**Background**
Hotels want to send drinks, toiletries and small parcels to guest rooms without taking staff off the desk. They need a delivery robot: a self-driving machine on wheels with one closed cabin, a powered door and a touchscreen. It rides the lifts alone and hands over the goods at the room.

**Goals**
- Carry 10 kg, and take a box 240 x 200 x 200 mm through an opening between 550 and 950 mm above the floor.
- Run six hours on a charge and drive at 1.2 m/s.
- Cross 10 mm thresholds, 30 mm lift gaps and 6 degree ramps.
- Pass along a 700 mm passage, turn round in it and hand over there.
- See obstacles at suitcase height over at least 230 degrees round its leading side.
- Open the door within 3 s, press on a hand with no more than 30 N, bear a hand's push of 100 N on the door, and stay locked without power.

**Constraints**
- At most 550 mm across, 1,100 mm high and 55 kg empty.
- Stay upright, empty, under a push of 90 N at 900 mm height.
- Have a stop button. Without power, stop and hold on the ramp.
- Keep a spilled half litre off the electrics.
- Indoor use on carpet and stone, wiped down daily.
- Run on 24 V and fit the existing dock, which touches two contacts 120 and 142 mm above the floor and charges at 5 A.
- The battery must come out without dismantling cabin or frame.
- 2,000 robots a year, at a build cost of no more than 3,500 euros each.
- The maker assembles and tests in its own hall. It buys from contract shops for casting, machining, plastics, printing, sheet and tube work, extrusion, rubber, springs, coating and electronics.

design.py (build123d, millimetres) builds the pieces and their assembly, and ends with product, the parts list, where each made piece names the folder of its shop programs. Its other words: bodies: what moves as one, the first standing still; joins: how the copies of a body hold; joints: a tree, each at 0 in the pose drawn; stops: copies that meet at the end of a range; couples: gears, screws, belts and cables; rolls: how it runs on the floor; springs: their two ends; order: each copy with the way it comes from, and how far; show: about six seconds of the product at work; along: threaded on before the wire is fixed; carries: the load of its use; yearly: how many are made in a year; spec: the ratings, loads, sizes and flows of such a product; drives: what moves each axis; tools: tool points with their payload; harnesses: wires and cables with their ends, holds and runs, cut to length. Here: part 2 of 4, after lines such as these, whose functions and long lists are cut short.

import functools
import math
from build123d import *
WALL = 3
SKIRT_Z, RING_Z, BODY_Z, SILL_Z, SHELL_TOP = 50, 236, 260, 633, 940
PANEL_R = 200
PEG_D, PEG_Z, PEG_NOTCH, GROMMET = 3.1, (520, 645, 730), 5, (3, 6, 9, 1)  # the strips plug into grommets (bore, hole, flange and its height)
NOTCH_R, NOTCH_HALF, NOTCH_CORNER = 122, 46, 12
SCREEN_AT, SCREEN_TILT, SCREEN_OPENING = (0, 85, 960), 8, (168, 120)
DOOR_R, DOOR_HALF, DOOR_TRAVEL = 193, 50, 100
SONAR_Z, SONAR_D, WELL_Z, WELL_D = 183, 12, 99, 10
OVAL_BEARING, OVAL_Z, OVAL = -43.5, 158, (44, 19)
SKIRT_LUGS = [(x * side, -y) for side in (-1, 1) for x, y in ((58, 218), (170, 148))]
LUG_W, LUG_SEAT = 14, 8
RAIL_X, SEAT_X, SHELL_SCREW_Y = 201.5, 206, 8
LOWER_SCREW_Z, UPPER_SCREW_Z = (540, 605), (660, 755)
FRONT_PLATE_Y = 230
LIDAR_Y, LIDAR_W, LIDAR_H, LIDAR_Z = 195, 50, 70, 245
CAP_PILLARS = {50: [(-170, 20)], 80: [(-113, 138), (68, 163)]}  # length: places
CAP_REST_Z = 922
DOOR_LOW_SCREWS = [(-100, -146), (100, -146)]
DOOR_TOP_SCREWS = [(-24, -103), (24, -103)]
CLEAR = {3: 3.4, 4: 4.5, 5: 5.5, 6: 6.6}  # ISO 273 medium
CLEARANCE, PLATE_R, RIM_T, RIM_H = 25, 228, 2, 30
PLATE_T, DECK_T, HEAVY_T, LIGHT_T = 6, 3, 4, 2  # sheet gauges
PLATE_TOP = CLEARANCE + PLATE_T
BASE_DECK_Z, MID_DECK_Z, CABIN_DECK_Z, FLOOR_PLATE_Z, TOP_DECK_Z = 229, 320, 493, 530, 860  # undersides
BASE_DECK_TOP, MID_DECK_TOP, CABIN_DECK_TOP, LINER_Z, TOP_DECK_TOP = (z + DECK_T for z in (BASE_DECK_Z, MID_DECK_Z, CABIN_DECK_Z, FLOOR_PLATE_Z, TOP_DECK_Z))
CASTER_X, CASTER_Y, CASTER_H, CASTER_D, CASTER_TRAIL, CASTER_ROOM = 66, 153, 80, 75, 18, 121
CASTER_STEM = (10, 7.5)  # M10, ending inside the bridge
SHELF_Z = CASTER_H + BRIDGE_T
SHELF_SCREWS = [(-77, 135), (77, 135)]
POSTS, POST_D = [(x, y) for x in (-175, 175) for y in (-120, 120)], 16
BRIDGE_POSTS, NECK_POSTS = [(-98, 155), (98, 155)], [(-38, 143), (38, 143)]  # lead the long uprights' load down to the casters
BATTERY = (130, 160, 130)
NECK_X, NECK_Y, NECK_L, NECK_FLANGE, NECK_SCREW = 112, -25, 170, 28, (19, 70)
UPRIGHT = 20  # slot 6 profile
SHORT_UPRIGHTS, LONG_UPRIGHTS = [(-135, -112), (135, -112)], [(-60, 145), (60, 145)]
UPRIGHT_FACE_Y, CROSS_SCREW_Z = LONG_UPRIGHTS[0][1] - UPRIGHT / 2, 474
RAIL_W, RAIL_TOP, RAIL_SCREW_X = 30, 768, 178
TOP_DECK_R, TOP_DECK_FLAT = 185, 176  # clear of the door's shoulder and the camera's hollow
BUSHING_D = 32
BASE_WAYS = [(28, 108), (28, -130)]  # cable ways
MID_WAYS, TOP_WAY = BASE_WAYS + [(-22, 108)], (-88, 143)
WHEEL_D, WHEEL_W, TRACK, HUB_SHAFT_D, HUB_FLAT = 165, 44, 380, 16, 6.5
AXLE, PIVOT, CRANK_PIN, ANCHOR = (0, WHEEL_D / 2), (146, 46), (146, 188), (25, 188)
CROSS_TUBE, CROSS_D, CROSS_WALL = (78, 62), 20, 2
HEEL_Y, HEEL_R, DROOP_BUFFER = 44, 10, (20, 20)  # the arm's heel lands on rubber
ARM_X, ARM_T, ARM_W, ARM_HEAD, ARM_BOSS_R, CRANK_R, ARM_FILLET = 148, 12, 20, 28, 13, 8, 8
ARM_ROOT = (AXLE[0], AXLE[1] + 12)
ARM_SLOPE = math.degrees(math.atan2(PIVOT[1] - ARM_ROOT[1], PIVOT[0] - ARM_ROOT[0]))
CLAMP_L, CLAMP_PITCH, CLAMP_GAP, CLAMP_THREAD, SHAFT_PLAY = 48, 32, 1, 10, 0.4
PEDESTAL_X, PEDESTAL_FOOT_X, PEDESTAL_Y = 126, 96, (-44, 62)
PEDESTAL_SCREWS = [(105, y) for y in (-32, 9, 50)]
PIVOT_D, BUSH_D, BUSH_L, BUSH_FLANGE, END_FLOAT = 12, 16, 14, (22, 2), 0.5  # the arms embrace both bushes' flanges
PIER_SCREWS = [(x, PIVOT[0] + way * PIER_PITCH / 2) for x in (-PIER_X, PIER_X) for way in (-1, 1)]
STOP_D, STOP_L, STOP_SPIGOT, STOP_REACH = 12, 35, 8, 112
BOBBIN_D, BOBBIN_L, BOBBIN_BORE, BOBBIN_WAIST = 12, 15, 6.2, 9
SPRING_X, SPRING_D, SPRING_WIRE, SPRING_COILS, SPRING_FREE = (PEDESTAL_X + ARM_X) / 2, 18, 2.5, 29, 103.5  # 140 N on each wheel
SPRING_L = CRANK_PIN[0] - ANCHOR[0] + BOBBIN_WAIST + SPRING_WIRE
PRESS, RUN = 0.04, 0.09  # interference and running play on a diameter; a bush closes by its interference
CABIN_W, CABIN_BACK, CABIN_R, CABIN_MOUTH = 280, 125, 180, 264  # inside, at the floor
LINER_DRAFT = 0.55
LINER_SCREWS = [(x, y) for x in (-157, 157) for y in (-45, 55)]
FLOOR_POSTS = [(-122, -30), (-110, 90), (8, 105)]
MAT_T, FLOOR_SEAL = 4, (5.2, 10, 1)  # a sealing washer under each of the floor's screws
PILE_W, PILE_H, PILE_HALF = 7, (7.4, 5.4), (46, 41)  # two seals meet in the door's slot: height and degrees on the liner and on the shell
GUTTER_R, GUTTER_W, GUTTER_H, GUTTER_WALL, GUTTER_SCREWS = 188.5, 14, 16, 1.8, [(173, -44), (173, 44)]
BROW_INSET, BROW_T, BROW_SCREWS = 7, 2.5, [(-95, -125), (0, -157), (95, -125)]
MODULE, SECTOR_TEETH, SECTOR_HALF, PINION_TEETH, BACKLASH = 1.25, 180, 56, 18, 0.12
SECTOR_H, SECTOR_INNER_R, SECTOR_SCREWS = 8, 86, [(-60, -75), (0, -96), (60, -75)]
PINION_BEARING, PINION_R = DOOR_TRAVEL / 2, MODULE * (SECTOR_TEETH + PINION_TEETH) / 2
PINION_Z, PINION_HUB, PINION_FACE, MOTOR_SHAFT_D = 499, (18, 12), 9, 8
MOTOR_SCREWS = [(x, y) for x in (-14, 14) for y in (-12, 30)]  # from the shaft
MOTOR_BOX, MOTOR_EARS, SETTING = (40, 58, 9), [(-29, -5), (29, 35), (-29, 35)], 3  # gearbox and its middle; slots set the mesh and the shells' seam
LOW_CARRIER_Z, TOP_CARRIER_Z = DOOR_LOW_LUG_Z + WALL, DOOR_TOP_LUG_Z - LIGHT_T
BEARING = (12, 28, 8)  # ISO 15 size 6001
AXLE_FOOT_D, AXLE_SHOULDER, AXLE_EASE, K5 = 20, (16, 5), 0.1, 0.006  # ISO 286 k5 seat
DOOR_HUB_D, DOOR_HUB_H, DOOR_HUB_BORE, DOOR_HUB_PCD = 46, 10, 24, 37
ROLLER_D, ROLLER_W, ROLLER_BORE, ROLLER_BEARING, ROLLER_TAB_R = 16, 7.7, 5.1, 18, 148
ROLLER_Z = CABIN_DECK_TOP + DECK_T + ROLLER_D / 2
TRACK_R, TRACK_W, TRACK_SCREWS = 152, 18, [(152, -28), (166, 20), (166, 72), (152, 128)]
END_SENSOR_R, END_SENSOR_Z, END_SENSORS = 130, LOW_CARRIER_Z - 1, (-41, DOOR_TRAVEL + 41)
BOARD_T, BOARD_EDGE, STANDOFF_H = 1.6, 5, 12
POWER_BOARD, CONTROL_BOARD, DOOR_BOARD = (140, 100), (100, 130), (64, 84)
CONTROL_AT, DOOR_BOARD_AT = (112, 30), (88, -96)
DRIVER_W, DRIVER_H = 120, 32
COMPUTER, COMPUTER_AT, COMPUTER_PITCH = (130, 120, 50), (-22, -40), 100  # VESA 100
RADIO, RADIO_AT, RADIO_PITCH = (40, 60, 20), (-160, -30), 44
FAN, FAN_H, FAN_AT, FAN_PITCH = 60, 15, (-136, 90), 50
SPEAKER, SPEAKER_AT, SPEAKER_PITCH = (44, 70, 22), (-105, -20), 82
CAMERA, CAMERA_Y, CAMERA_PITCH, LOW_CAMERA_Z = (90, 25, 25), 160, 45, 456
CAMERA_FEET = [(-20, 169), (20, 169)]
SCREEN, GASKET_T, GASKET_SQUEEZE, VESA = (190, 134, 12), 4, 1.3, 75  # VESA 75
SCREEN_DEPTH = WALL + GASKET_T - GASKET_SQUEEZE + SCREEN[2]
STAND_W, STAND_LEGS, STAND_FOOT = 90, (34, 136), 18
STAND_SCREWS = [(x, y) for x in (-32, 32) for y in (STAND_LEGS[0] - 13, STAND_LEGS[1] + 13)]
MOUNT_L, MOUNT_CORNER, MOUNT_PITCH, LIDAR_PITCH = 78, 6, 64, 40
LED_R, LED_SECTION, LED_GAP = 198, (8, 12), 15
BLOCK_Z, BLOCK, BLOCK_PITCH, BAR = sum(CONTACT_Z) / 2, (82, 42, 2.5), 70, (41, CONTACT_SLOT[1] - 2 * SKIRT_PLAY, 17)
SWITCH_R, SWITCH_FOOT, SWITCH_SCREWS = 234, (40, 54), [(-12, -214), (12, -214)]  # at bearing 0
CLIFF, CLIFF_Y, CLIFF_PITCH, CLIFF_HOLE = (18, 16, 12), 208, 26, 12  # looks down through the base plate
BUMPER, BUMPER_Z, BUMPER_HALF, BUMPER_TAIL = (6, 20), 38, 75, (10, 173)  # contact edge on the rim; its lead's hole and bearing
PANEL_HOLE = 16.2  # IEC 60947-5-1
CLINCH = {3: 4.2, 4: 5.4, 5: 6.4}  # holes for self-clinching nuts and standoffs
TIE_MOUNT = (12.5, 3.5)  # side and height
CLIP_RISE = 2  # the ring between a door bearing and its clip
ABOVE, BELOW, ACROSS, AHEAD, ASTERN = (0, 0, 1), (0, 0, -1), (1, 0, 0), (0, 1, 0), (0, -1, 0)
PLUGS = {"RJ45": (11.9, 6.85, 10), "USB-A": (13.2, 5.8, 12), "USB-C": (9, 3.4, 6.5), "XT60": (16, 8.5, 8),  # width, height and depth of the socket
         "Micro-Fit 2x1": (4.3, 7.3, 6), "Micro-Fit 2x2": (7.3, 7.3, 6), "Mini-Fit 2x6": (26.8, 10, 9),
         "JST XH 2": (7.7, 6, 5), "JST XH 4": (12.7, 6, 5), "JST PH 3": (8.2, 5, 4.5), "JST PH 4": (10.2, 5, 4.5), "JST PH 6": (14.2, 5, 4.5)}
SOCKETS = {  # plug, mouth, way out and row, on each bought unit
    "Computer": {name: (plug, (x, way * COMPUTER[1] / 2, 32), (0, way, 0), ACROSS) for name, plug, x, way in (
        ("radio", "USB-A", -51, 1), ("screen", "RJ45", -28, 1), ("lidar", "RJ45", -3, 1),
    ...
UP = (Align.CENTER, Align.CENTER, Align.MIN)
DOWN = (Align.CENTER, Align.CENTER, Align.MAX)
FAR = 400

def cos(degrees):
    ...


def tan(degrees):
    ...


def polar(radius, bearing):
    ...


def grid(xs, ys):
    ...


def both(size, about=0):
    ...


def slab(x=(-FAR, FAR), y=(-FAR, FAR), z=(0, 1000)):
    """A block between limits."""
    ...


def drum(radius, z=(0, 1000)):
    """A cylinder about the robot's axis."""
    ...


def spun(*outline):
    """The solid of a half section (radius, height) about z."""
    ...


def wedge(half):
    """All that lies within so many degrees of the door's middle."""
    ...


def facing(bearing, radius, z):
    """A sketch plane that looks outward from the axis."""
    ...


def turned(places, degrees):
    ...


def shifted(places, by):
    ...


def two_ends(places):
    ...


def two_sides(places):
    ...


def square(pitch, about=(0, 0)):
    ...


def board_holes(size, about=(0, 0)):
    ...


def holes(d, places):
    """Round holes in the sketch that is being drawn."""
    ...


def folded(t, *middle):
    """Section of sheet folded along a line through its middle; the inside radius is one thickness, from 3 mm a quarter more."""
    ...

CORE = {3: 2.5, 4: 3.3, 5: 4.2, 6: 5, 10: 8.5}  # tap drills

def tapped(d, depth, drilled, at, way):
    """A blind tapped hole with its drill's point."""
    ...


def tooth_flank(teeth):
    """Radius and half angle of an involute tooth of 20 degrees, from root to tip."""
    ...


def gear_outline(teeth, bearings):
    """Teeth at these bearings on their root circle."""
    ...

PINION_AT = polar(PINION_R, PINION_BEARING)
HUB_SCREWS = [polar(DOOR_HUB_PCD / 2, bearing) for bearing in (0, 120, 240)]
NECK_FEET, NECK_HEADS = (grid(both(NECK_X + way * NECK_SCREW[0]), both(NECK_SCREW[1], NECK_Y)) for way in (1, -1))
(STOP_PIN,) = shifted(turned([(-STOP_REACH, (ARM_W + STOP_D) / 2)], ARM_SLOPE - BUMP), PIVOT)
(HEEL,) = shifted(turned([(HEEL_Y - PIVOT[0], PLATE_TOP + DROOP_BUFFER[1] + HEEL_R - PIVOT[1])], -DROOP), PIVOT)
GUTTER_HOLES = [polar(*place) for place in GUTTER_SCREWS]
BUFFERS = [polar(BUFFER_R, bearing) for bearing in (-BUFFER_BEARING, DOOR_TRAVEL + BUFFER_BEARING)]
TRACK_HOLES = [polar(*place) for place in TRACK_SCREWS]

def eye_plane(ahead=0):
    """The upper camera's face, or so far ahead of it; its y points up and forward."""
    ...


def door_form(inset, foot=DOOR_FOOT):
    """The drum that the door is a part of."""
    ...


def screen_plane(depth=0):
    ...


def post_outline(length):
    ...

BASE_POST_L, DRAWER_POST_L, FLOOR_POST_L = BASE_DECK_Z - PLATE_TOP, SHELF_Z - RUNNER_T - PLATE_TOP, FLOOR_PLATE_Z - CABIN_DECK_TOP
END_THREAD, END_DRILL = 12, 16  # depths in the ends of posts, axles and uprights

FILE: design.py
def make_switch_bracket():
    y, z = DECK_T / 2 - SWITCH_R, BASE_DECK_Z - DECK_T / 2
    with BuildPart() as bracket:
        with BuildSketch(Plane.YZ):
            add(folded(DECK_T, (SWITCH_FOOT[1] - SWITCH_R, z), (y, z), (y, OVAL_Z - 16)))
        extrude(amount=SWITCH_FOOT[0] / 2, both=True)
        with Locations(*[(x, y, BASE_DECK_Z) for x, y in SWITCH_SCREWS]):
            Hole(3 / 2)
        with Locations(facing(0, SWITCH_R, OVAL_Z)):
            Hole(PANEL_HOLE / 2)
    return bracket.part


# ---------------------------------------------------------------- drive module
def make_right_pedestal():
    x, z = PEDESTAL_X - HEAVY_T / 2, PLATE_TOP + HEAVY_T / 2
    (back, front), (ay, az), shoulder = PEDESTAL_Y, ANCHOR, AXLE[1] + 36
    with BuildPart() as pedestal:
        with BuildSketch(Plane.XZ):
            add(folded(HEAVY_T, (PEDESTAL_FOOT_X, z), (x, z), (x, BASE_DECK_Z)))
        extrude(amount=PLATE_R, both=True)
        with BuildSketch(Plane.YZ) as wall:
            Polygon((back, 0), (front, 0), (front, shoulder), (ay + 12, az + 12), (ay - 12, az + 12), (back + 12, shoulder), (back, AXLE[1]), align=None)
            fillet(wall.vertices().filter_by(lambda v: v.Y > z + 20), 8)
            holes(STOP_SPIGOT + 0.2, [STOP_PIN])
            holes(CLEAR[6], [ANCHOR])
            with Locations(AXLE):  # the motor's lead passes here
                SlotOverall(58, 30, rotation=90 + ARM_SLOPE, mode=Mode.SUBTRACT)
        extrude(amount=PLATE_R, mode=Mode.INTERSECT)
        with Locations(*[(x, y, z) for x, y in PEDESTAL_SCREWS]):
            Hole(CLEAR[6] / 2)
    return pedestal.part


def make_left_pedestal():
    with BuildPart() as pedestal:
        mirror(make_right_pedestal(), about=Plane.YZ)
    return pedestal.part


CROSS_L = 2 * (ARM_X + ARM_T - CROSS_WALL)


def make_cross_tube():
    with BuildPart() as tube:
        Cylinder(CROSS_D / 2, CROSS_L)
        Hole(CROSS_D / 2 - CROSS_WALL)
    return tube.part


def make_pivot_bush():
    with BuildPart() as bush:
        Cylinder((BUSH_D + PRESS) / 2, BUSH_L, align=UP)
        chamfer(bush.edges().sort_by(Axis.Z)[-1], 0.5)
        Cylinder(BUSH_FLANGE[0] / 2, BUSH_FLANGE[1], align=DOWN)
        Hole(PIVOT_D / 2)
    return bush.part


CLIP_GROOVE, CLIP_T = 9, 1.1  # DIN 6799 size 9
GROOVE_W = CLIP_T + 0.05
PIVOT_L, PIVOT_HEAD = ARM_T + END_FLOAT + BUSH_FLANGE[1] + BUSH_L + 1.5, (16, 2)


def clip_groove(z):
    return spun((CLIP_GROOVE / 2, z), (10, z), (10, z + GROOVE_W), (CLIP_GROOVE / 2, z + GROOVE_W))


def make_pivot_shaft():
    with BuildPart() as shaft:
        Cylinder((PIVOT_D - RUN) / 2, PIVOT_L, align=UP)
        chamfer(shaft.edges().sort_by(Axis.Z)[-1], 0.8)
        Cylinder((PIVOT_D + PRESS) / 2, ARM_T - 0.5, align=UP)
        Cylinder(PIVOT_HEAD[0] / 2, PIVOT_HEAD[1], align=DOWN)
    return shaft.part


def make_stop_pin():
    with BuildPart() as pin:
        Cylinder(STOP_SPIGOT / 2, HEAVY_T, align=UP)
        Cylinder(STOP_D / 2, STOP_L, align=DOWN)
        ends = pin.edges().filter_by(GeomType.CIRCLE).sort_by(Axis.Z)
        chamfer([ends[0], ends[-1]], 0.5)
    return pin.part


BOBBIN_GROOVE = (BOBBIN_WAIST, SPRING_X - PEDESTAL_X - 2, 4)  # diameter, start, width


def make_spring_pin():  # a bobbin for the spring's hook
    d, start, width = BOBBIN_GROOVE
    with BuildPart() as pin:
        Cylinder(BOBBIN_D / 2, BOBBIN_L, align=UP)
        chamfer(pin.edges().filter_by(GeomType.CIRCLE), 0.5)
        with BuildSketch(Plane.XZ):
            with Locations((d / 2, start)):
                Rectangle(BOBBIN_D, width, align=Align.MIN)
        revolve(axis=Axis.Z, mode=Mode.SUBTRACT)
        Hole(BOBBIN_BORE / 2)
    return pin.part


def make_spring():
    mean = SPRING_D - SPRING_WIRE
    with BuildPart() as spring:
        with Locations((0, 0, SPRING_L / 2)):
            Cylinder(SPRING_D / 2, SPRING_L - 2 * mean + SPRING_WIRE)
            Cylinder(SPRING_D / 2 - SPRING_WIRE, SPRING_L - 2 * mean - SPRING_WIRE - 0.2, mode=Mode.SUBTRACT)
        for z, way in ((mean / 2, 1), (SPRING_L - mean / 2, -1)):
            with BuildSketch(Plane.XY.offset(z)):
                with Locations((mean / 2, 0)):
                    Circle(SPRING_WIRE / 2 - 0.01)
            revolve(axis=Axis((0, 0, z), (0, way, 0)), revolution_arc=265)
        add(slab(z=(0, SPRING_L)), mode=Mode.INTERSECT)
    return spring.part


ARM_PIVOT, ARM_PIN, ARM_TUBE, ARM_HEEL = ((y - AXLE[0], z - AXLE[1]) for y, z in (PIVOT, CRANK_PIN, CROSS_TUBE, HEEL))
ARM_SOLE = CLAMP_GAP - HUB_FLAT


def make_swing_arm():  # a bell crank, drawn flat about the wheel's axle
    with BuildPart() as arm:
        with BuildSketch() as outline:
            with Locations((0, ARM_SOLE)):
                RectangleRounded(CLAMP_L, ARM_HEAD, 3, align=(Align.CENTER, Align.MIN))
            with Locations(Location(ARM_PIVOT, ARM_SLOPE)):
                Rectangle(math.dist(PIVOT, ARM_ROOT), ARM_W, align=(Align.MAX, Align.CENTER))
                Circle(ARM_BOSS_R)
            with Locations(((ARM_PIVOT[0] + ARM_PIN[0]) / 2, (ARM_PIVOT[1] + ARM_PIN[1]) / 2)):
                SlotCenterToCenter(ARM_PIN[1] - ARM_PIVOT[1], 2 * CRANK_R, rotation=90)
            with Locations((ARM_HEEL[0], ARM_SOLE)):
                Rectangle(FAR, ARM_W, align=Align.MAX, mode=Mode.SUBTRACT)
            with Locations((ARM_HEEL[0], ARM_HEEL[1] + HEEL_R / 2)):
                SlotCenterToCenter(HEEL_R, 2 * HEEL_R, rotation=90)
            with Locations(ARM_TUBE):
                Circle(CROSS_D / 2 + 7)
            offset(amount=ARM_FILLET)
            offset(amount=-ARM_FILLET)
            with Locations((0, -(HUB_SHAFT_D + SHAFT_PLAY) / 2)):
                SlotCenterToCenter(HUB_SHAFT_D, HUB_SHAFT_D + SHAFT_PLAY, rotation=90, mode=Mode.SUBTRACT)
            holes(PIVOT_D, [ARM_PIVOT])
            holes(CROSS_D + 0.4, [ARM_TUBE])
            holes(6, [ARM_PIN])
        extrude(amount=ARM_T)
        for x in both(CLAMP_PITCH / 2):
            add(tapped(5, CLAMP_THREAD, CLAMP_THREAD + 3, (x, ARM_SOLE, ARM_T / 2), (0, 1, 0)), mode=Mode.SUBTRACT)
    return arm.part


def make_axle_clamp():  # a square bar that bears on the shaft's flat
    with BuildPart() as clamp:
        Box(ARM_T, CLAMP_L, ARM_T, align=UP)
        with Locations(*grid([0], both(CLAMP_PITCH / 2))):
            Hole(CLEAR[5] / 2)
    return clamp.part


# ---------------------------------------------------------------- frame
def make_base_deck():
    with BuildPart() as deck:
        with BuildSketch():
            Circle(222)
            with Locations(*two_ends(SKIRT_LUGS)):
                Circle(LUG_SEAT)
            holes(3, two_ends(SKIRT_LUGS) + grid(both(MOUNT_PITCH / 2), [LIDAR_Y]))
            holes(CLINCH[5], NECK_FEET)
            holes(14, SHELF_SCREWS)  # a driver reaches the shelf's and the drawer's screws
            holes(44, turned(SHELF_SCREWS, 180))
            holes(CLEAR[3], turned(SWITCH_SCREWS, OVAL_BEARING))
            holes(CLEAR[6], POSTS + BRIDGE_POSTS + NECK_POSTS)
            holes(BUSHING_D, BASE_WAYS)
            with GridLocations(24, 0, 7, 1):  # cooling air
                SlotOverall(110, 12, rotation=90, mode=Mode.SUBTRACT)
        extrude(amount=DECK_T)
    return deck.part


MOUNT_H = LIDAR_Z - BASE_DECK_TOP
MOUNT_BORE = (6.5, 7)  # diameter and depth over the lidar's screws


def make_lidar_mount():
    with BuildPart() as mount:
        with BuildSketch():
            RectangleRounded(MOUNT_L, LIDAR_W, MOUNT_CORNER)
            holes(CLEAR[3], grid(both(MOUNT_PITCH / 2) + both(LIDAR_PITCH / 2), [0]))
        extrude(amount=MOUNT_H)
        with Locations(*grid(both(LIDAR_PITCH / 2), [0])):
            Cylinder(MOUNT_BORE[0] / 2, MOUNT_BORE[1], align=UP, mode=Mode.SUBTRACT)
    return mount.part


def make_neck():  # crosses the scan plane in the lidar's blind sector
    foot, top = DECK_T / 2, MID_DECK_Z - BASE_DECK_TOP - DECK_T / 2
    with BuildPart() as neck:
        with BuildSketch(Plane.XZ):
            add(folded(DECK_T, (NECK_FLANGE, foot), (0, foot), (0, top), (-NECK_FLANGE, top)))
        extrude(amount=NECK_L / 2, both=True)
        for way, d in ((1, CLEAR[5]), (-1, CLINCH[5])):
            with Locations(*grid([way * NECK_SCREW[0]], both(NECK_SCREW[1]))):
                Hole(d / 2)
        with BuildSketch(Plane.YZ):
            with Locations((0, (foot + top) / 2)):
                SlotOverall(100, 34)
        extrude(amount=DECK_T, both=True, mode=Mode.SUBTRACT)
    return neck.part


BOARD_PILLARS = board_holes(CONTROL_BOARD, CONTROL_AT) + board_holes(DOOR_BOARD, DOOR_BOARD_AT)
RADIO_SCREWS = grid([RADIO_AT[0]], both(RADIO_PITCH / 2, RADIO_AT[1]))
SPEAKER_SCREWS = grid([SPEAKER_AT[0]], both(SPEAKER_PITCH / 2, SPEAKER_AT[1]))


def make_middle_deck():
    with BuildPart() as deck:
        with BuildSketch():
            Circle(210)
            holes(CLEAR[5], NECK_HEADS + SHORT_UPRIGHTS + LONG_UPRIGHTS)
            holes(CLEAR[6], NECK_POSTS)
            holes(CLEAR[4], square(COMPUTER_PITCH, COMPUTER_AT))
            holes(CLEAR[3], RADIO_SCREWS)
            holes(CLINCH[3], BOARD_PILLARS + square(FAN_PITCH, FAN_AT))
            holes(FAN - 4, [FAN_AT])
            holes(BUSHING_D, MID_WAYS)
        extrude(amount=DECK_T)
    return deck.part


def upright_outline():
    """A 20 x 20 profile with a 6 mm slot in each side."""
    half = [(9.4, 10), (3.1, 10), (3.1, 8.2), (5.5, 8.2), (5.5, 6.6), (2.8, 3.9)]
    side = half + [(-x, y) for x, y in half[::-1]]
    return [point for k in range(4) for point in turned(side, 90 * k)]


def make_upright(length):
    with BuildPart() as upright:
        with BuildSketch():
            Polygon(*upright_outline(), align=None)
            holes(CORE[5], [(0, 0)])
        extrude(amount=length)
        with Locations((0, 0, 0), (0, 0, length)):
            Cylinder(5 / 2, 2 * END_THREAD, mode=Mode.SUBTRACT)
    return upright.part


def make_short_upright():
    return make_upright(CABIN_DECK_Z - MID_DECK_TOP)


def make_long_upright():
    with BuildPart() as upright:
        add(make_upright(TOP_DECK_Z - MID_DECK_TOP))
        with Locations(Plane((0, 0, CROSS_SCREW_Z - MID_DECK_TOP), z_dir=AHEAD)):  # the cabin deck is screwed on through it
            Hole(CLEAR[5] / 2)
    return upright.part


RAIL_SCREWS = grid([RAIL_SCREW_X], both(SHELL_SCREW_Y))


def make_cabin_deck():
    y, z = UPRIGHT_FACE_Y - DECK_T / 2, DECK_T / 2
    with BuildPart() as deck:
        with BuildSketch():
            Circle(192)
            with Locations((0, y - 8)):
                Rectangle(FAR, FAR, align=(Align.CENTER, Align.MIN), mode=Mode.SUBTRACT)
            holes(CLEAR[5], SHORT_UPRIGHTS + FLOOR_POSTS + [(0, 0)])
            with Locations((PINION_AT[0], PINION_AT[1] + MOTOR_BOX[2])):
                RectangleRounded(MOTOR_BOX[0] + 1, MOTOR_BOX[1] - 2, 6, mode=Mode.SUBTRACT)
            holes(8.4, [polar(END_SENSOR_R, bearing) for bearing in END_SENSORS])
            holes(CLINCH[4], two_sides(RAIL_SCREWS) + shifted(MOTOR_EARS, PINION_AT))
            holes(CLEAR[6], BUFFERS)
            holes(3, TRACK_HOLES + GUTTER_HOLES)
            holes(CLEAR[3], turned(CAMERA_FEET, 180))
            holes(14, DOOR_LOW_SCREWS)  # a driver reaches the door's screws
        extrude(amount=DECK_T)
        with BuildSketch(Plane.YZ):
            add(folded(DECK_T, (y - 10, z), (y, z), (y, CROSS_SCREW_Z - CABIN_DECK_Z - 10)))
        extrude(amount=LONG_UPRIGHTS[1][0] + UPRIGHT / 2, both=True)
        with BuildSketch(Plane.XZ.offset(-UPRIGHT_FACE_Y)):
            with Locations(*[(x, CROSS_SCREW_Z - CABIN_DECK_Z) for x, _ in LONG_UPRIGHTS]):
                Circle(CLINCH[5] / 2)
        extrude(amount=DECK_T, mode=Mode.SUBTRACT)
    return deck.part


def make_side_rail():
    x, z = RAIL_X - DECK_T / 2, CABIN_DECK_TOP + DECK_T / 2
    with BuildPart() as rail:
        with BuildSketch(Plane.XZ):
            add(folded(DECK_T, (RAIL_SCREW_X - 10, z), (x, z), (x, RAIL_TOP)))
        extrude(amount=RAIL_W / 2, both=True)
        with BuildSketch(Plane.XY.offset(CABIN_DECK_TOP)):
            with Locations(*RAIL_SCREWS):
                SlotCenterToCenter(SETTING, CLEAR[4])
        extrude(amount=DECK_T, mode=Mode.SUBTRACT)
        with BuildSketch(Plane.YZ.offset(RAIL_X)):
            with Locations(*grid(both(SHELL_SCREW_Y), LOWER_SCREW_Z + UPPER_SCREW_Z)):
                Circle(3 / 2)
            with Locations(*grid([0], PEG_Z)):
                Circle(GROMMET[1] / 2)
        extrude(amount=-DECK_T, mode=Mode.SUBTRACT)
    return rail.part


def make_top_deck():  # the cabin's ceiling
    with BuildPart() as deck:
        with BuildSketch():
            Circle(TOP_DECK_R)
            holes(CLEAR[5], LONG_UPRIGHTS + [(0, 0)])
            holes(CLEAR[4], LINER_SCREWS + BROW_SCREWS + [place for places in CAP_PILLARS.values() for place in places])
            holes(CLEAR[3], CAMERA_FEET + STAND_SCREWS)
            holes(3, SPEAKER_SCREWS)
            with Locations(*shifted([TOP_WAY], (0, 30))):  # cable notch
                SlotCenterToCenter(60, 22, rotation=90, mode=Mode.SUBTRACT)
            with Locations((0, TOP_DECK_FLAT)):
                Rectangle(FAR, FAR, align=(Align.CENTER, Align.MIN), mode=Mode.SUBTRACT)
        extrude(amount=DECK_T)
    return deck.part


def make_camera_bracket(back, *leg):
    """back: the plane that the camera is screwed to; leg: the sheet's middle (y, z) from the foot's bend onward."""
    with BuildPart() as bracket:
        with BuildSketch(Plane.YZ):
            add(folded(LIGHT_T, (CAMERA_FEET[0][1] + 6, LIGHT_T / 2), *leg))
        extrude(amount=CAMERA_PITCH / 2 + 6, both=True)
        with BuildSketch():
            with Locations(*CAMERA_FEET):
                Circle(CLINCH[3] / 2)
        extrude(amount=LIGHT_T, mode=Mode.SUBTRACT)
        with BuildSketch(back):
            with GridLocations(CAMERA_PITCH, 0, 2, 1):
                Circle(CLEAR[3] / 2)
        extrude(amount=-LIGHT_T, mode=Mode.SUBTRACT)
    return bracket.part


def make_upper_camera_bracket():
    back = Plane(Pos(0, 0, -TOP_DECK_TOP) * eye_plane(-CAMERA[1]).location)
    return make_camera_bracket(back, (CAMERA_Y - LIGHT_T / 2, LIGHT_T / 2), *[tuple(back.from_local_coords((0, y, -LIGHT_T / 2)))[1:] for y in (-17, 8)])


def make_lower_camera_bracket():
    y, height = CAMERA_Y - LIGHT_T / 2, CABIN_DECK_Z - LOW_CAMERA_Z
    return make_camera_bracket(facing(180, CAMERA_Y, height), (y, LIGHT_T / 2), (y, height + 8))


def make_screen_stand():
    middle, foot = screen_plane(SCREEN_DEPTH + LIGHT_T / 2).origin, TOP_DECK_TOP + LIGHT_T / 2
    near, far = STAND_LEGS
    tops = [(y, middle.Z + (y - middle.Y) * tan(SCREEN_TILT)) for y in STAND_LEGS]
    with BuildPart() as stand:
        with BuildSketch(Plane.YZ):
            add(folded(LIGHT_T, (near - STAND_FOOT, foot), (near, foot), *tops, (far, foot), (far + STAND_FOOT, foot)))
        extrude(amount=STAND_W / 2, both=True)
        with Locations(*[(*place, foot) for place in STAND_SCREWS]):
            Hole(CLINCH[3] / 2)
        with BuildSketch(screen_plane(SCREEN_DEPTH)):
            with Locations(*square(VESA)):
                Circle(CLEAR[4] / 2)
        extrude(amount=-LIGHT_T, mode=Mode.SUBTRACT)
    return stand.part


def make_screen_gasket():
    with BuildPart() as gasket:
        with BuildSketch():
            RectangleRounded(SCREEN[0] - 2, SCREEN[1] - 2, 6)
            RectangleRounded(SCREEN_OPENING[0] + 1, SCREEN_OPENING[1] + 1, 2, mode=Mode.SUBTRACT)
        extrude(amount=GASKET_T)
    return gasket.part


# ---------------------------------------------------------------- cabin
def cabin_outline(grow):
    """Three straight walls, and a bow that follows the door."""
    with BuildSketch() as outline:
        with Locations((0, CABIN_BACK + grow)):
            Rectangle(CABIN_W + 2 * grow, FAR, align=(Align.CENTER, Align.MAX))
        Circle(CABIN_R + grow, mode=Mode.INTERSECT)
        fillet(outline.vertices(), 4 + grow)
    return outline.sketch


@functools.cache
def liner_form(inset):
    with BuildPart() as form:
        with BuildSketch(Plane.XY.offset(LINER_Z + inset)):
            add(cabin_outline(WALL - inset))
        extrude(amount=TOP_DECK_Z - LINER_Z - inset, taper=-LINER_DRAFT)
        fillet(form.faces().sort_by(Axis.Z)[0].edges(), 5 - inset)
    return form.part


def liner_mouth():
    with BuildPart() as mouth:
        with BuildSketch(Plane.XZ):
            with Locations((0, SILL_Z)):
                Trapezoid(CABIN_MOUTH + 8, 240, 91, align=(Align.CENTER, Align.MIN))
        extrude(amount=FAR)
    return mouth.part


def make_cabin_liner():
    with BuildPart() as liner:
        add(liner_form(0))
        with BuildSketch(Plane.XY.offset(TOP_DECK_Z)):
            with Locations(*[(x - math.copysign(10, x), y) for x, y in LINER_SCREWS]):
                SlotCenterToCenter(20, LUG_W)
        extrude(amount=-2.5)
        with Locations(*[(x, y, TOP_DECK_Z) for x, y in LINER_SCREWS]):
            Cone(3.6, 3.8, 10, align=DOWN)
            Cylinder(2.8 / 2, 10, align=DOWN, mode=Mode.SUBTRACT)
        add(liner_form(WALL), mode=Mode.SUBTRACT)
        add(liner_mouth(), mode=Mode.SUBTRACT)
        with Locations(*[(x, y, LINER_Z) for x, y in FLOOR_POSTS + [(0, 0)]]):
            Cylinder(CLEAR[5] / 2, WALL, align=UP, mode=Mode.SUBTRACT)
    return liner.part


def make_floor_plate():  # its bow drips into the gutter
    with BuildPart() as plate:
        with BuildSketch():
            add(cabin_outline(WALL + 2))
            holes(CLEAR[5], FLOOR_POSTS + [(0, 0)])
        extrude(amount=DECK_T)
    return plate.part


def make_cabin_mat():  # the floor's screw heads locate it
    with BuildPart() as mat:
        with BuildSketch():
            add(cabin_outline(-2))
            holes(FLOOR_SEAL[1] + 1, FLOOR_POSTS + [(0, 0)])
        extrude(amount=MAT_T)
    return mat.part


def make_floor_post():
    with BuildPart() as post:
        with BuildSketch(Plane.XZ):
            Polygon((0, 0), *post_outline(FLOOR_POST_L), (0, FLOOR_POST_L), align=None)
        revolve(axis=Axis.Z)
        Hole(CORE[5] / 2)
        with Locations((0, 0, 0), (0, 0, FLOOR_POST_L)):
            Cylinder(5 / 2, 2 * END_THREAD, mode=Mode.SUBTRACT)
    return post.part


def gutter_form(inset):
    with BuildPart() as form:
        for z, draft in ((inset, 0), (GUTTER_H, -0.2 if inset else 0.2)):
            with BuildSketch(Plane.XY.offset(z)):
                with BuildLine(mode=Mode.PRIVATE):
                    way = CenterArc((0, 0), GUTTER_R, -90 - DOOR_HALF, 2 * DOOR_HALF)
                SlotArc(way, GUTTER_W - 2 * (inset + draft))
        loft(ruled=True)
    return form.part


def make_sill_gutter():  # under the door's slot: keeps what seeps past the seals off the electrics
    with BuildPart() as gutter:
        with BuildSketch():
            for radius, bearing in GUTTER_SCREWS:
                with Locations(Location(polar(radius + 6, bearing), bearing)):
                    SlotCenterToCenter(12, 9, rotation=90)
            holes(CLEAR[3], GUTTER_HOLES)
        extrude(amount=GUTTER_WALL)
        add(gutter_form(0))
        add(gutter_form(GUTTER_WALL), mode=Mode.SUBTRACT)
    return gutter.part


def make_brow():
    """The black shoulder behind the door's top, which closes the head when the door is open."""
    with BuildPart() as brow:
        add(door_form(BROW_INSET))
        add(door_form(BROW_INSET + BROW_T), mode=Mode.SUBTRACT)
        add(brow_field(), mode=Mode.INTERSECT)
        for x, y in BROW_SCREWS:
            add(Pos(x, y, TOP_DECK_TOP) * spun((1.4, 0), (3.5, 0), (3.9, 40), (1.1, 40), (1.4, 11)) & door_form(BROW_INSET + 1))
    return brow.part


def brow_field():
    return (wedge(DOOR_HALF) & slab(z=(TOP_DECK_TOP, 1000))) - drum(NOTCH_R - 2)


# ---------------------------------------------------------------- door drive
def make_lower_carrier():
    (lug_x, lug_y), edge = DOOR_LOW_SCREWS[1], ROLLER_TAB_R - 6
    y, z = LIGHT_T / 2 - ROLLER_TAB_R, LIGHT_T / 2
    with BuildPart() as tab:
        with BuildSketch(Plane.YZ):
            add(folded(LIGHT_T, (2 - edge, z), (y, z), (y, ROLLER_Z - LOW_CARRIER_Z - 7)))
        extrude(amount=12, both=True)
        with Locations(facing(0, ROLLER_TAB_R, ROLLER_Z - LOW_CARRIER_Z)):
            Hole(CLINCH[4] / 2)
    with BuildPart() as carrier:
        with BuildSketch() as fan:
            right = [turned([(24, -edge)], ROLLER_BEARING)[0], (lug_x - 14, lug_y + 16), (lug_x - 9, lug_y - LUG_SEAT), (lug_x + 8, lug_y - LUG_SEAT), (lug_x + 10, -130), (70, -64), (22, 8)]
            Polygon((0, -edge / cos(ROLLER_BEARING)), *right, *[(-x, y) for x, y in right[::-1]], align=None)
            fillet(fan.vertices(), 4)
            Circle(DOOR_HUB_D / 2 + 2)
            holes(DOOR_HUB_BORE, [(0, 0)])
            holes(CLEAR[3], HUB_SCREWS)
            holes(CLINCH[3], SECTOR_SCREWS)
            holes(CLINCH[4], DOOR_LOW_SCREWS)
            holes(44, [(0, -56)])
        extrude(amount=LIGHT_T)
        for bearing in both(ROLLER_BEARING):
            add(tab.part, rotation=(0, 0, bearing))
    return carrier.part


def make_upper_carrier():
    x, y = DOOR_TOP_SCREWS[1]
    with BuildPart() as carrier:
        with BuildSketch() as outline:
            Circle(DOOR_HUB_D / 2 + 2)
            Rectangle(30, -y, align=(Align.CENTER, Align.MAX))
            with Locations((0, y)):
                Rectangle(2 * (x + 7), 14)
            fillet(outline.vertices().filter_by(lambda v: v.Y < -1), 4)
            holes(DOOR_HUB_BORE, [(0, 0)])
            holes(CLEAR[3], HUB_SCREWS)
            holes(CLINCH[4], DOOR_TOP_SCREWS)
        extrude(amount=LIGHT_T)
    return carrier.part

def make_door_hub():  # the carrier closes its bearing seat
    with BuildPart() as hub:
        Cylinder(DOOR_HUB_D / 2, DOOR_HUB_H, align=DOWN)
        chamfer(hub.edges().filter_by(GeomType.CIRCLE), 0.5)
        CounterBoreHole(DOOR_HUB_BORE / 2, BEARING[1] / 2, BEARING[2])
        chamfer(hub.faces().sort_by(Axis.Z)[-1].inner_wires()[0].edges(), 0.5)
        with Locations(*HUB_SCREWS):
            Hole(3 / 2)
    return hub.part


def make_axle(seat, length, through):
    shoulder = seat - BEARING[2]
    with BuildPart() as axle:
        Cylinder((BEARING[0] - AXLE_EASE) / 2, length, align=UP)
        Cylinder((BEARING[0] + K5) / 2, seat, align=UP)
        Cylinder(AXLE_SHOULDER[0] / 2, shoulder, align=UP)
        Cylinder(AXLE_FOOT_D / 2, shoulder - AXLE_SHOULDER[1], align=UP)
        ends = axle.edges().filter_by(GeomType.CIRCLE).sort_by(Axis.Z)
        chamfer([ends[0], ends[-1]], 0.5)
        add(clip_groove(seat + CLIP_RISE), mode=Mode.SUBTRACT)
        add(tapped(5, END_THREAD, END_DRILL, (0, 0, 0), (0, 0, 1)), mode=Mode.SUBTRACT)
        if through:
            add(tapped(5, END_THREAD, length, (0, 0, length), (0, 0, -1)), mode=Mode.SUBTRACT)
    return axle.part


def make_lower_axle():
    return make_axle(LOW_CARRIER_Z - CABIN_DECK_TOP, FLOOR_POST_L, True)


def make_upper_axle():
    return make_axle(TOP_CARRIER_Z - TOP_DECK_TOP, CAP_REST_Z - TOP_DECK_TOP, False)


def make_door_sector():
    step, root_r = 360 / SECTOR_TEETH, tooth_flank(SECTOR_TEETH)[0][0]
    with BuildPart() as sector:
        with BuildSketch():
            add(gear_outline(SECTOR_TEETH, [(k + 0.5) * step - SECTOR_HALF for k in range(round(2 * SECTOR_HALF / step))]))
            Polygon((0, 0), polar(FAR, -SECTOR_HALF), polar(FAR, SECTOR_HALF), align=None, mode=Mode.INTERSECT)
            holes(2 * SECTOR_INNER_R, [(0, 0)])
            holes(CLEAR[3], SECTOR_SCREWS)
        extrude(amount=SECTOR_H)
        Cone(root_r - 2.2, root_r - 2.6, SECTOR_H - 2.5, align=UP, mode=Mode.SUBTRACT)
    return sector.part


def make_door_pinion():
    with BuildPart() as pinion:
        Cylinder(PINION_HUB[0] / 2, PINION_HUB[1], align=UP)
        chamfer(pinion.edges().sort_by(Axis.Z)[0], 0.5)
        with BuildSketch(Plane.XY.offset(PINION_HUB[1])):
            add(gear_outline(PINION_TEETH, [90 + k * 360 / PINION_TEETH for k in range(PINION_TEETH)]))
        extrude(amount=PINION_FACE)
        Hole(MOTOR_SHAFT_D / 2)
        with BuildSketch(Plane.YZ):  # set screw
            with Locations((0, PINION_HUB[1] / 2)):
                Circle(4 / 2)
        extrude(amount=PINION_HUB[0], mode=Mode.SUBTRACT)
    return pinion.part


def make_motor_plate():  # comes out from below with motor and pinion
    with BuildPart() as plate:
        with BuildSketch():
            with Locations((0, MOTOR_BOX[2])):
                RectangleRounded(MOTOR_BOX[0] + 8, MOTOR_BOX[1] + 2, 5)
            with Locations(*[(x / 2, y) for x, y in MOTOR_EARS]):
                SlotCenterToCenter(abs(MOTOR_EARS[0][0]), 15)
            with Locations(*MOTOR_EARS):
                SlotCenterToCenter(SETTING, CLEAR[4], rotation=PINION_BEARING - 90, mode=Mode.SUBTRACT)
            holes(CLEAR[4], MOTOR_SCREWS)
            holes(14.3, [(0, 0)])
        extrude(amount=DECK_T)
    return plate.part


def make_door_roller():
    with BuildPart() as roller:
        Cylinder(ROLLER_D / 2, ROLLER_W, align=UP)
        chamfer(roller.edges().filter_by(GeomType.CIRCLE), 1)
        Hole(ROLLER_BORE / 2)
    return roller.part


def make_door_track():
    start, end = TRACK_SCREWS[0][1], TRACK_SCREWS[-1][1]
    with BuildPart() as track:
        with BuildSketch():
            with BuildLine(mode=Mode.PRIVATE):
                way = CenterArc((0, 0), TRACK_R, start - 90, end - start)
            SlotArc(way, TRACK_W)
            with Locations(*TRACK_HOLES):
                Circle(7)
            holes(CLEAR[3], TRACK_HOLES)
        extrude(amount=DECK_T)
    return track.part


# ---------------------------------------------------------------- standard parts
def make_screw(standard):
    """ISO 7380, 4762, 10642 and 4026 screws and tapping screws, by their names."""
    kind, size = standard.split()
    d, length = (float(v) for v in size.lstrip("M").split("x"))
    r, key = d / 2, {3: 2, 4: 2.5, 5: 3, 6: 4}.get(d, 2)
    if kind == "ISO7380":
        rim, top = {3: 5.7, 4: 7.6, 5: 9.5, 6: 10.5}[d] / 2, 0.55 * d
        head = [(r, 0), (rim, 0), (rim, 0.15 * top), (0.9 * rim, 0.4 * top), (0.48 * rim, top)]
    elif kind == "ISO4762":
        rim, top, key = 0.75 * d + 0.5, d, {3: 2.5, 5: 4, 6: 5}[d]
        head = [(r, 0), (rim, 0), (rim, 0.9 * d), (0.9 * rim, d)]
    elif kind == "ISO10642":
        top, head = 0, [(r, -0.62 * d), (1.12 * d, 0)]
    elif kind == "ISO4026":
        top, head, key = 0, [(r, 0)], r
    else:
        top = 0.83 * d
        head = [(r, 0), (0.95 * d, 0), (0.95 * d, 0.48 * d), (0.64 * d, top)]
    tip = [(0.1 * d, -length), (r, 0.8 * d - length)] if kind == "TAPPING" else [(0.39 * d, -length), (r, 0.11 * d - length)]
    with BuildPart() as screw:
        with BuildSketch(Plane.XZ):
            Polygon((0, -length), *tip, *head, (0, top), align=None)
        revolve(axis=Axis.Z)
        with BuildSketch(Plane.XY.offset(top)):
            RegularPolygon(key / 2, 6, major_radius=False)
        extrude(amount=-0.4 * d, mode=Mode.SUBTRACT)
    return screw.part


def make_ring(bore, outside, height):
    """Washers, inserts, standoffs and bearing rings."""
    with BuildPart() as ring:
        Cylinder(outside / 2, abs(height), align=UP if height > 0 else DOWN)
        Hole(bore / 2)
    return ring.part


def make_nut(d, flats, height):
    with BuildPart() as nut:
        with BuildSketch():
            RegularPolygon(flats / 2, 6, major_radius=False)
            holes(d, [(0, 0)])
        extrude(amount=height)
    return nut.part


def make_lock_nut(d):
    flats, steel, height = {3: (5.5, 2.4, 4), 4: (7, 3.2, 5), 6: (10, 5.2, 7)}[d]
    with BuildPart() as nut:
        add(make_nut(d, flats, steel))
        with Locations((0, 0, steel)):
            Cone(0.47 * flats, 0.4 * flats, height - steel, align=UP)
        Hole(d / 2)
    return nut.part


def make_clinch_nut(d):
    outside, height = {3: (6.3, 1.5), 4: (7.9, 2), 5: (8.7, 2)}[d]
    with BuildPart() as nut:
        Cylinder(outside / 2, height, align=UP)
        Cylinder(CLINCH[d] / 2, 0.9, align=DOWN)
        Hole(d / 2)
    return nut.part


def make_clinch_stud(d):
    with BuildPart() as pin:
        Cylinder(d / 2, STANDOFF_H, align=UP)
        chamfer(pin.edges().sort_by(Axis.Z)[-1], 0.12 * d)
    return pin.part


def make_e_clip():
    with BuildPart() as clip:
        with BuildSketch():
            Circle(18.5 / 2)
            holes(CLIP_GROOVE, [(0, 0)])
            Rectangle(10, 7.6, align=(Align.MIN, Align.CENTER), mode=Mode.SUBTRACT)
        extrude(amount=CLIP_T)
    return clip.part


def make_pillar(d, flats, length):
    """A hexagon spacer, with its stud below z = 0 and its thread in the top."""
    with BuildPart() as pillar:
        with BuildSketch():
            RegularPolygon(flats / 2, 6, major_radius=False)
        extrude(amount=length)
        Cylinder(d / 2, 2 * d - 1, align=DOWN)
        with Locations((0, 0, length)):
            Hole(d / 2, 2 * d)
    return pillar.part


def make_grommet():
    bore, hole, flange, height = GROMMET
    with BuildPart() as grommet:
        Cylinder(hole / 2, DECK_T)
        with Locations(*[(0, 0, z) for z in both((DECK_T + height) / 2)]):
            Cylinder(flange / 2, height)
        Hole(bore / 2)
    return grommet.part


def make_shoulder_screw(d, shoulder, length, head, thread_l=None, head_h=None):
    thread_l, head_h = thread_l or d + 1, head_h or d
    with BuildPart() as screw:
        Cylinder(d / 2, thread_l, align=DOWN)
        Cylinder(shoulder / 2, length, align=UP)
        with Locations((0, 0, length)):
            Cylinder(head / 2, head_h, align=UP)
        with BuildSketch(Plane.XY.offset(length + head_h)):
            RegularPolygon(shoulder / 4, 6, major_radius=False)
        extrude(amount=-0.55 * d, mode=Mode.SUBTRACT)
    return screw.part


def make_cable_bushing():
    r = BUSHING_D / 2
    with BuildPart() as bushing:
        with BuildSketch(Plane.XZ):
            Polygon((r - 2, -2), (r, -2), (r + 1, 0), (r, 0), (r, DECK_T), (r + 3, DECK_T), (r + 3, DECK_T + 2), (r - 2, DECK_T + 2), align=None)
        revolve(axis=Axis.Z)
    return bushing.part


def make_tie_mount():
    """The cable lies along x, over the bridge."""
    side, height = TIE_MOUNT
    with BuildPart() as mount:
        Box(side, side, 1, align=UP)
        Box(7, 4, height, align=UP)
        with Locations((0, 0, 1)):
            Box(3.2, 4, 1.4, align=UP, mode=Mode.SUBTRACT)
    return mount.part


def make_buffer(size, d, length):
    with BuildPart() as buffer:
        Cylinder(size[0] / 2, size[1], align=UP)
        Cylinder(d / 2, length, align=DOWN)
    return buffer.part


def make_band(half, *section):
    """A strip of this section (radius, height), stuck round so many degrees to each side of the door's middle."""
    with BuildPart() as band:
        with BuildSketch(Plane.XZ.rotated((0, 0, -90 - half))):
            Polygon(*section, align=None)
        revolve(axis=Axis.Z, revolution_arc=2 * half)
    return band.part


PILE_Z = (SILL_Z - 1 - PILE_W, SILL_Z - 1)


def make_liner_seal():
    back = [(CABIN_R + WALL + (z - LINER_Z) * tan(LINER_DRAFT), z) for z in PILE_Z]
    return make_band(PILE_HALF[0], *back[::-1], *shifted(back, (PILE_H[0], 0)))


def make_sill_seal():
    back = grid([PANEL_R - WALL], PILE_Z)
    return make_band(PILE_HALF[1], *back, *shifted(back[::-1], (-PILE_H[1], 0)))


# ---------------------------------------------------------------- bought units, to their outside sizes
HUB_SHAFT_X = ARM_X - 4


def sockets(name):
    """Sinks a unit's sockets into the part that is being built."""
    for plug, mouth, out, row in SOCKETS.get(name, {}).values():
        with Locations(Plane(mouth, x_dir=row, z_dir=out)):
            Box(*PLUGS[plug], align=DOWN, mode=Mode.SUBTRACT)
            if plug == "XT60":
                with GridLocations(7.2, 0, 2, 1):
                    Cylinder(3.5 / 2, PLUGS[plug][2], align=DOWN)


def make_hub_stator():
    """Shaft, windings and brake, along z with the wheel's middle at 0."""
    inner, collar = HUB_SHAFT_X - TRACK / 2, ARM_X + ARM_T - TRACK / 2
    with BuildPart() as stator:
        with BuildSketch(Plane.XZ):
            r = HUB_SHAFT_D / 2
            Polygon((0, inner), (r, inner), (r, collar), (10, collar), (10, -14), (52, -14), (52, 14), (10, 14), (10, 18), (0, 18), align=None)
        revolve(axis=Axis.Z)
        add(slab(y=(-20, -HUB_FLAT), z=(inner, collar)), mode=Mode.SUBTRACT)
    return stator.part


def make_hub_rotor():
    with BuildPart() as rotor:
        with BuildSketch(Plane.XZ):
            w = WHEEL_W / 2
            Polygon((10.03, -w), (62, -w), (62, w), (0, w), (0, 18.1), (10.03, 18.1), (10.03, 14.1), (52.5, 14.1), (52.5, -14.1), (10.03, -14.1), align=None)
        revolve(axis=Axis.Z)
    return rotor.part


def make_tyre():
    with BuildPart() as tyre:
        Cylinder(WHEEL_D / 2, WHEEL_W)
        fillet(tyre.edges().filter_by(GeomType.CIRCLE), 15)
        Hole(62)
    return tyre.part


def make_caster_stem():
    d, length = CASTER_STEM
    with BuildPart() as stem:
        with Locations((0, 0, CASTER_H)):
            Cylinder(13, 3, align=DOWN)
            Cylinder(5, 28, align=DOWN)
            Cylinder(d / 2, length, align=UP)
        with BuildSketch(Plane.XY.offset(CASTER_H + length)):
            RegularPolygon(5 / 2, 6, major_radius=False)
        extrude(amount=-4, mode=Mode.SUBTRACT)
    return stem.part


def make_caster_fork():
    """The body between the twin wheels, which holds the swivel's ball races."""
    top, axle = CASTER_H - 3.05, (-CASTER_TRAIL, CASTER_D / 2)
    with BuildPart() as fork:
        with BuildSketch(Plane.YZ) as leg:
            Polygon((-30, 26), (-8, 26), (13, 48), (13, top), (-16, top), (-30, 48), align=None)
            fillet(leg.vertices().filter_by(lambda v: v.Y < 50), 8)
            holes(8.06, [axle])
        extrude(amount=10.9, both=True)
        with Locations((0, 0, top)):
            Hole(5.03, 26)
    return fork.part


def make_caster_wheel():
    with BuildPart() as wheel:
        with Locations((0, 0, -17), (0, 0, 17)):
            Cylinder(CASTER_D / 2, 12)
        fillet(wheel.edges().filter_by(GeomType.CIRCLE), 4)
        Cylinder(4, 26)
    return wheel.part


BATTERY_PORT = (-45, BATTERY[1] / 2, 110)


def make_battery():
    with BuildPart() as battery:
        Box(*BATTERY, align=UP)
        fillet(battery.edges(), 5)
        with Locations(BATTERY_PORT):
            Box(22, 4, 14)
        sockets("Battery")
    return battery.part


def make_wheel_driver():
    with BuildPart() as driver:
        with BuildSketch():
            RectangleRounded(*POWER_BOARD, 3)
            holes(CLEAR[3], board_holes(POWER_BOARD))
        extrude(amount=3)
        Box(DRIVER_W, POWER_BOARD[1], DRIVER_H, align=UP)
        sockets("Wheel driver")
    return driver.part


ANTENNAS = [(-50, -45), (-50, 45)]


def make_computer():
    with BuildPart() as computer:
        Box(*COMPUTER, align=UP)
        fillet(computer.edges().filter_by(Axis.Z), 4)
        with Locations((10, 0, COMPUTER[2])):
            with GridLocations(8, 0, 12, 1):
                Box(4, COMPUTER[1], 8, align=DOWN, mode=Mode.SUBTRACT)
        with Locations(*square(COMPUTER_PITCH)):
            Cylinder(4 / 2, 8, align=UP, mode=Mode.SUBTRACT)
        with Locations(*[(*place, COMPUTER[2]) for place in ANTENNAS]):
            Cylinder(6.35 / 2, 6, align=UP)
        sockets("Computer")
    return computer.part


def make_lift_radio():
    with BuildPart() as radio:
        Box(*RADIO, align=UP)
        fillet(radio.edges().filter_by(Axis.Z), 3)
        with Locations(*grid([0], both(RADIO_PITCH / 2))):
            Cylinder(3 / 2, 7, align=UP, mode=Mode.SUBTRACT)
        with Locations((0, 0, RADIO[2])):
            Cylinder(6.35 / 2, 6, align=UP)
        sockets("Lift radio")
    return radio.part


def make_antenna():
    with BuildPart() as antenna:
        Cone(5, 3.5, 80, align=UP)
        fillet(antenna.edges().sort_by(Axis.Z)[-1], 2)
        Cylinder(6.35 / 2, 7, align=UP, mode=Mode.SUBTRACT)
    return antenna.part


def make_fan():
    with BuildPart() as fan:
        with BuildSketch():
            RectangleRounded(FAN, FAN, 4)
            holes(FAN - 3, [(0, 0)])
            holes(CLEAR[3], square(FAN_PITCH))
            Circle(13)
            with PolarLocations(20, 7):
                Rectangle(20, 1.5, rotation=20)
        extrude(amount=FAN_H)
    return fan.part


def make_lidar():
    with BuildPart() as lidar:
        Box(LIDAR_W, LIDAR_W, LIDAR_H / 2, align=UP)
        fillet(lidar.edges().filter_by(Axis.Z), 5)
        with Locations((0, 0, LIDAR_H / 2)):
            Cone(23.5, 21, LIDAR_H / 2, align=UP)
        fillet(lidar.edges().sort_by(Axis.Z)[-1], 3)
        with Locations(*grid(both(LIDAR_PITCH / 2), [0])):
            Cylinder(3 / 2, 6, align=UP, mode=Mode.SUBTRACT)
    return lidar.part


def make_depth_camera():
    """Looks along +y, with its back at y = 0."""
    with BuildPart() as camera:
        with BuildSketch(Plane.XZ):
            RectangleRounded(CAMERA[0], CAMERA[2], 1)
        extrude(amount=-CAMERA[1])
        with BuildSketch(Plane.XZ):
            with Locations(*grid(both(CAMERA_PITCH / 2), [0])):
                Circle(3 / 2)
        extrude(amount=-6, mode=Mode.SUBTRACT)
        with BuildSketch(Plane.XZ.offset(-CAMERA[1])):
            with GridLocations(25, 0, 3, 1):
                Circle(5)
        extrude(amount=1, mode=Mode.SUBTRACT)
        sockets("Depth camera")
    return camera.part


def make_touch_terminal():
    with BuildPart() as terminal:
        with BuildSketch():
            RectangleRounded(*SCREEN[:2], 7)
        extrude(amount=SCREEN[2])
        with Locations(*square(VESA)):
            Cylinder(4 / 2, 7, align=UP, mode=Mode.SUBTRACT)
        sockets("Touch terminal")
    return terminal.part


def make_touch_glass():
    with BuildPart() as glass:
        Box(SCREEN_OPENING[0] - 2, SCREEN_OPENING[1] - 2, 4, align=UP)
    return glass.part


def make_loudspeaker():
    with BuildPart() as speaker:
        with BuildSketch():
            SlotCenterToCenter(SPEAKER_PITCH, 12, rotation=90)
            holes(CLEAR[3], grid([0], both(SPEAKER_PITCH / 2)))
        extrude(amount=3)
        Box(*SPEAKER, align=UP)
        with Locations((0, 0, SPEAKER[2])):
            Cone(8, 18, 4, align=DOWN, mode=Mode.SUBTRACT)
    return speaker.part


def make_led_strip():
    with BuildPart() as strip:
        with BuildSketch(Plane.YZ.rotated((0, 0, LED_GAP))):
            with Locations((LED_R, 0)):
                Rectangle(*LED_SECTION, align=(Align.CENTER, Align.MIN))
        revolve(axis=Axis.Z, revolution_arc=360 - 2 * LED_GAP)
    return strip.part


def make_barrel(*steps, name=None):
    """Sensors and buttons: rounds (diameter, from, to) along z, with the panel's face at 0."""
    with BuildPart() as barrel:
        for d, start, end in steps:
            with Locations((0, 0, start)):
                Cylinder(d / 2, end - start, align=UP)
        fillet(barrel.edges().sort_by(Axis.Z)[-1], 1)
        sockets(name)
    return barrel.part


def make_sonar():
    return make_barrel((SONAR_D, -16, 18), (17, 0, 4))


def make_cliff_sensor():
    with BuildPart() as sensor:
        with BuildSketch():
            SlotCenterToCenter(CLIFF_PITCH, 8)
            holes(CLEAR[3], grid(both(CLIFF_PITCH / 2), [0]))
        extrude(amount=3)
        Box(*CLIFF, align=UP)
        Cylinder(4, 1, align=UP, mode=Mode.SUBTRACT)
    return sensor.part


def make_contact_edge():
    """Its lead leaves through a moulded tail that lines the hole in the rim."""
    r, (low, high), (d, bearing) = PLATE_R + RIM_T, both(BUMPER[1] / 2, BUMPER_Z), BUMPER_TAIL
    with BuildPart() as edge:
        add(make_band(BUMPER_HALF, (r, low), (r + BUMPER[0], low + 3), (r + BUMPER[0], high - 3), (r, high)), rotation=(0, 0, 180))
        with BuildSketch(facing(bearing, PLATE_R, BUMPER_Z)):
            Circle(d / 2 - 0.3)
        extrude(amount=RIM_T + 1, both=True)
    return edge.part


def make_end_sensor():
    return make_barrel((8, -14, END_SENSOR_Z - CABIN_DECK_TOP))


def make_power_switch():
    return make_barrel((16, -28, 0), (19, 0, 3), (10, 3, 14), name="Power switch")


def make_stop_button():
    return make_barrel((16, -24, 0), (20, 0, 3), (12, 3, 8), (29, 8, 17), name="Stop button")


def make_door_motor():
    """Hangs under z = 0, its output at the origin."""
    with BuildPart() as motor:
        with BuildSketch():
            with Locations((0, MOTOR_BOX[2])):
                RectangleRounded(*MOTOR_BOX[:2], 4)
        extrude(amount=-34)
        Cylinder(14 / 2, DECK_T, align=UP)
        with BuildSketch(Plane.XZ.offset(-38)):
            with Locations((0, -18)):
                Circle(31 / 2)
        extrude(amount=-70)
        with Locations(*MOTOR_SCREWS):
            Cylinder(4 / 2, 8, align=DOWN, mode=Mode.SUBTRACT)
        with Locations((0, 0, DECK_T)):
            Hole(MOTOR_SHAFT_D / 2 + 0.02, 28)
        sockets("Door motor")
    return motor.part


def make_door_motor_shaft():
    with BuildPart() as shaft:
        with Locations((0, 0, -24.95)):
            Cylinder(MOTOR_SHAFT_D / 2 - 0.01, 51, align=UP)
        add(slab(x=(MOTOR_SHAFT_D / 2 - 1, 10), z=(6, 30)), mode=Mode.SUBTRACT)
    return shaft.part


def make_board(size):
    with BuildPart() as board:
        with BuildSketch():
            RectangleRounded(*size, 3)
            holes(3.2, board_holes(size))
        extrude(amount=BOARD_T)
    return board.part


def make_power_board():
    return make_board(POWER_BOARD)


def make_control_board():
    return make_board(CONTROL_BOARD)


def make_door_board():
    return make_board(DOOR_BOARD)


# ---------------------------------------------------------------- every copy's place, in the order of assembly
PLACES, BODIES, JOINS, JOINTS, STOPS, SPRINGS, WHEELS = {}, {"chassis": []}, [], [], [], [], []
SCREW_KINDS = {"ISO7380": "Button screw", "ISO4762": "Cap screw", "ISO10642": "Countersunk screw", "ISO4026": "Set screw", "TAPPING": "Tapping screw"}
SCREWS = {}


def at(x=0, y=0, z=0, way=ABOVE, across=None):
    """A place whose z points along way, and whose x points across."""
    return Plane((x, y, z), x_dir=across or ((1, 0, 0) if abs(way[0]) < 1e-9 else (-way[1], way[0], 0)), z_dir=way).location


def fit(name, *places, body="chassis", join=None):
    """Places copies of a piece, and gives their names."""
    known = PLACES.setdefault(name, [])
    copies = [f"{name}-{len(known) + k + 1}" for k in range(len(places))]
    known.extend(places)
    BODIES.setdefault(body, []).extend(copies)
    JOINS.extend([copy, *join] for copy in copies if join)
    return copies


def put(copies, way=ABOVE, travel=60):
    return {"put": copies, "from": list(way), "travel": travel}


def group(name, steps, way=ABOVE, travel=200):
    return [{"group": name, "steps": steps}, put([f"@{name}"], way, travel)]


def seats(points, way, z):
    return [at(*(point if z is None else (*point, z)), tuple(way)) for point in points]


def screws(standard, points, way=ABOVE, z=None, body="chassis"):  # machine screws carry a locking patch, which their names leave out
    kind, size = standard.split()
    SCREWS[name := f"{SCREW_KINDS[kind]} {size}"] = standard
    return put(fit(name, *seats(points, way, z), body=body), way, float(size.split("x")[1]) + 3)


def lock_nuts(d, points, way=ABOVE, z=None):
    return put(fit(f"Lock nut M{d}", *seats(points, way, z)), way, 16)


def clinched(name, sheet, points, way=ABOVE, z=None, body="chassis"):
    """Self-clinching nuts go in from the side that they stand on; studs and standoffs through the sheet."""
    return put(fit(f"Clinch {name}", *seats(points, way, z), body=body, join=(sheet, "press")), Vector(way) * (1 if "nut" in name else -1), 15)


def hinge(name, on, place, axis, **more):
    JOINTS.append({"name": name, "type": "hinge", "on": on, "moves": name, "at": list(place), "axis": list(axis), **more})


def board_steps(name, size, about, z):
    """A board on the standoffs of a sheet whose underside is at z."""
    return [put(fit(name, at(*about, z + STANDOFF_H)), travel=20), screws("ISO7380 M3x6", board_holes(size, about), z=z + STANDOFF_H + BOARD_T)]


def bushings(points, z, deck):
    return put(fit("Cable bushing", *[at(x, y, z) for x, y in points], join=(deck, "snap")), travel=20)


MOUNTS = {}


def tie_mounts(host, z, way=ABOVE, **places):
    """Adhesive mounts, each with its name, place and the way its cable runs."""
    for name, (x, y, along) in places.items():
        MOUNTS[name] = (*fit("Tie mount", at(x, y, z, way, along), join=(host, "glue")), Vector(x, y, z), Vector(way), along)
    return put([MOUNTS[name][0] for name in places], way, 20)


def caster_bridge(way):
    """Way is 1 on the lidar's side and -1 on the door's."""
    end, y, feet = "leading" if way > 0 else "trailing", way * CASTER_Y, turned(PIER_SCREWS, 90 - 90 * way)
    steps = [put(fit("Caster bridge", at(z=CASTER_H, across=(way, 0, 0))))]
    if way > 0:
        steps += [put(fit("Bridge post", *seats(BRIDGE_POSTS, ABOVE, SHELF_Z))), screws("ISO7380 M6x16", BRIDGE_POSTS, BELOW, CASTER_H)]
    for side, x in (("left", -CASTER_X), ("right", CASTER_X)):
        swivel, wheel = f"{end} {side} swivel", f"{end} {side} caster"
        hinge(swivel, "chassis", (x, y, CASTER_H - 15), ABOVE)
        hinge(wheel, swivel, axle := (x, y - CASTER_TRAIL, CASTER_D / 2), (1, 0, 0))
        unit = fit("Caster stem", at(x, y)) + fit("Caster fork", at(x, y), body=swivel) + fit("Caster wheel", at(*axle, (1, 0, 0)), body=wheel)
        WHEELS.append([wheel, unit[-1]])
        steps.append(put(unit, BELOW, 20))
    over_the_rim = {"put": [f"@{end} bridge"], "path": [[0, 0, 60], [0, way * 200, 0]]}
    return [screws("ISO10642 M6x16", feet, BELOW, CLEARANCE), {"group": f"{end} bridge", "steps": steps}, over_the_rim, screws("ISO7380 M6x16", feet, z=SHELF_Z)]


def front_plate_steps(sheet, way):
    """What stands behind the openings of a skirt."""
    face, back, out, inward = way * FRONT_PLATE_Y, way * (FRONT_PLATE_Y - LIGHT_T), (0, way, 0), (0, -way, 0)
    return [put([sheet]), clinched("nut M4", sheet, [(0, back, WELL_Z)], inward), clinched("nut M3", sheet, [(x, back, BLOCK_Z) for x in both(BLOCK_PITCH / 2)], inward),
            put(fit("Contact block", at(0, face, BLOCK_Z, out)), out, 20),
            screws("ISO7380 M3x8", [(x, face + way * BLOCK[2], BLOCK_Z) for x in both(BLOCK_PITCH / 2)], out),
            put(fit("Sonar", at(0, face, SONAR_Z, out)), out, 30), put(fit("Sonar nut", at(0, back, SONAR_Z, inward)), inward, 25)]
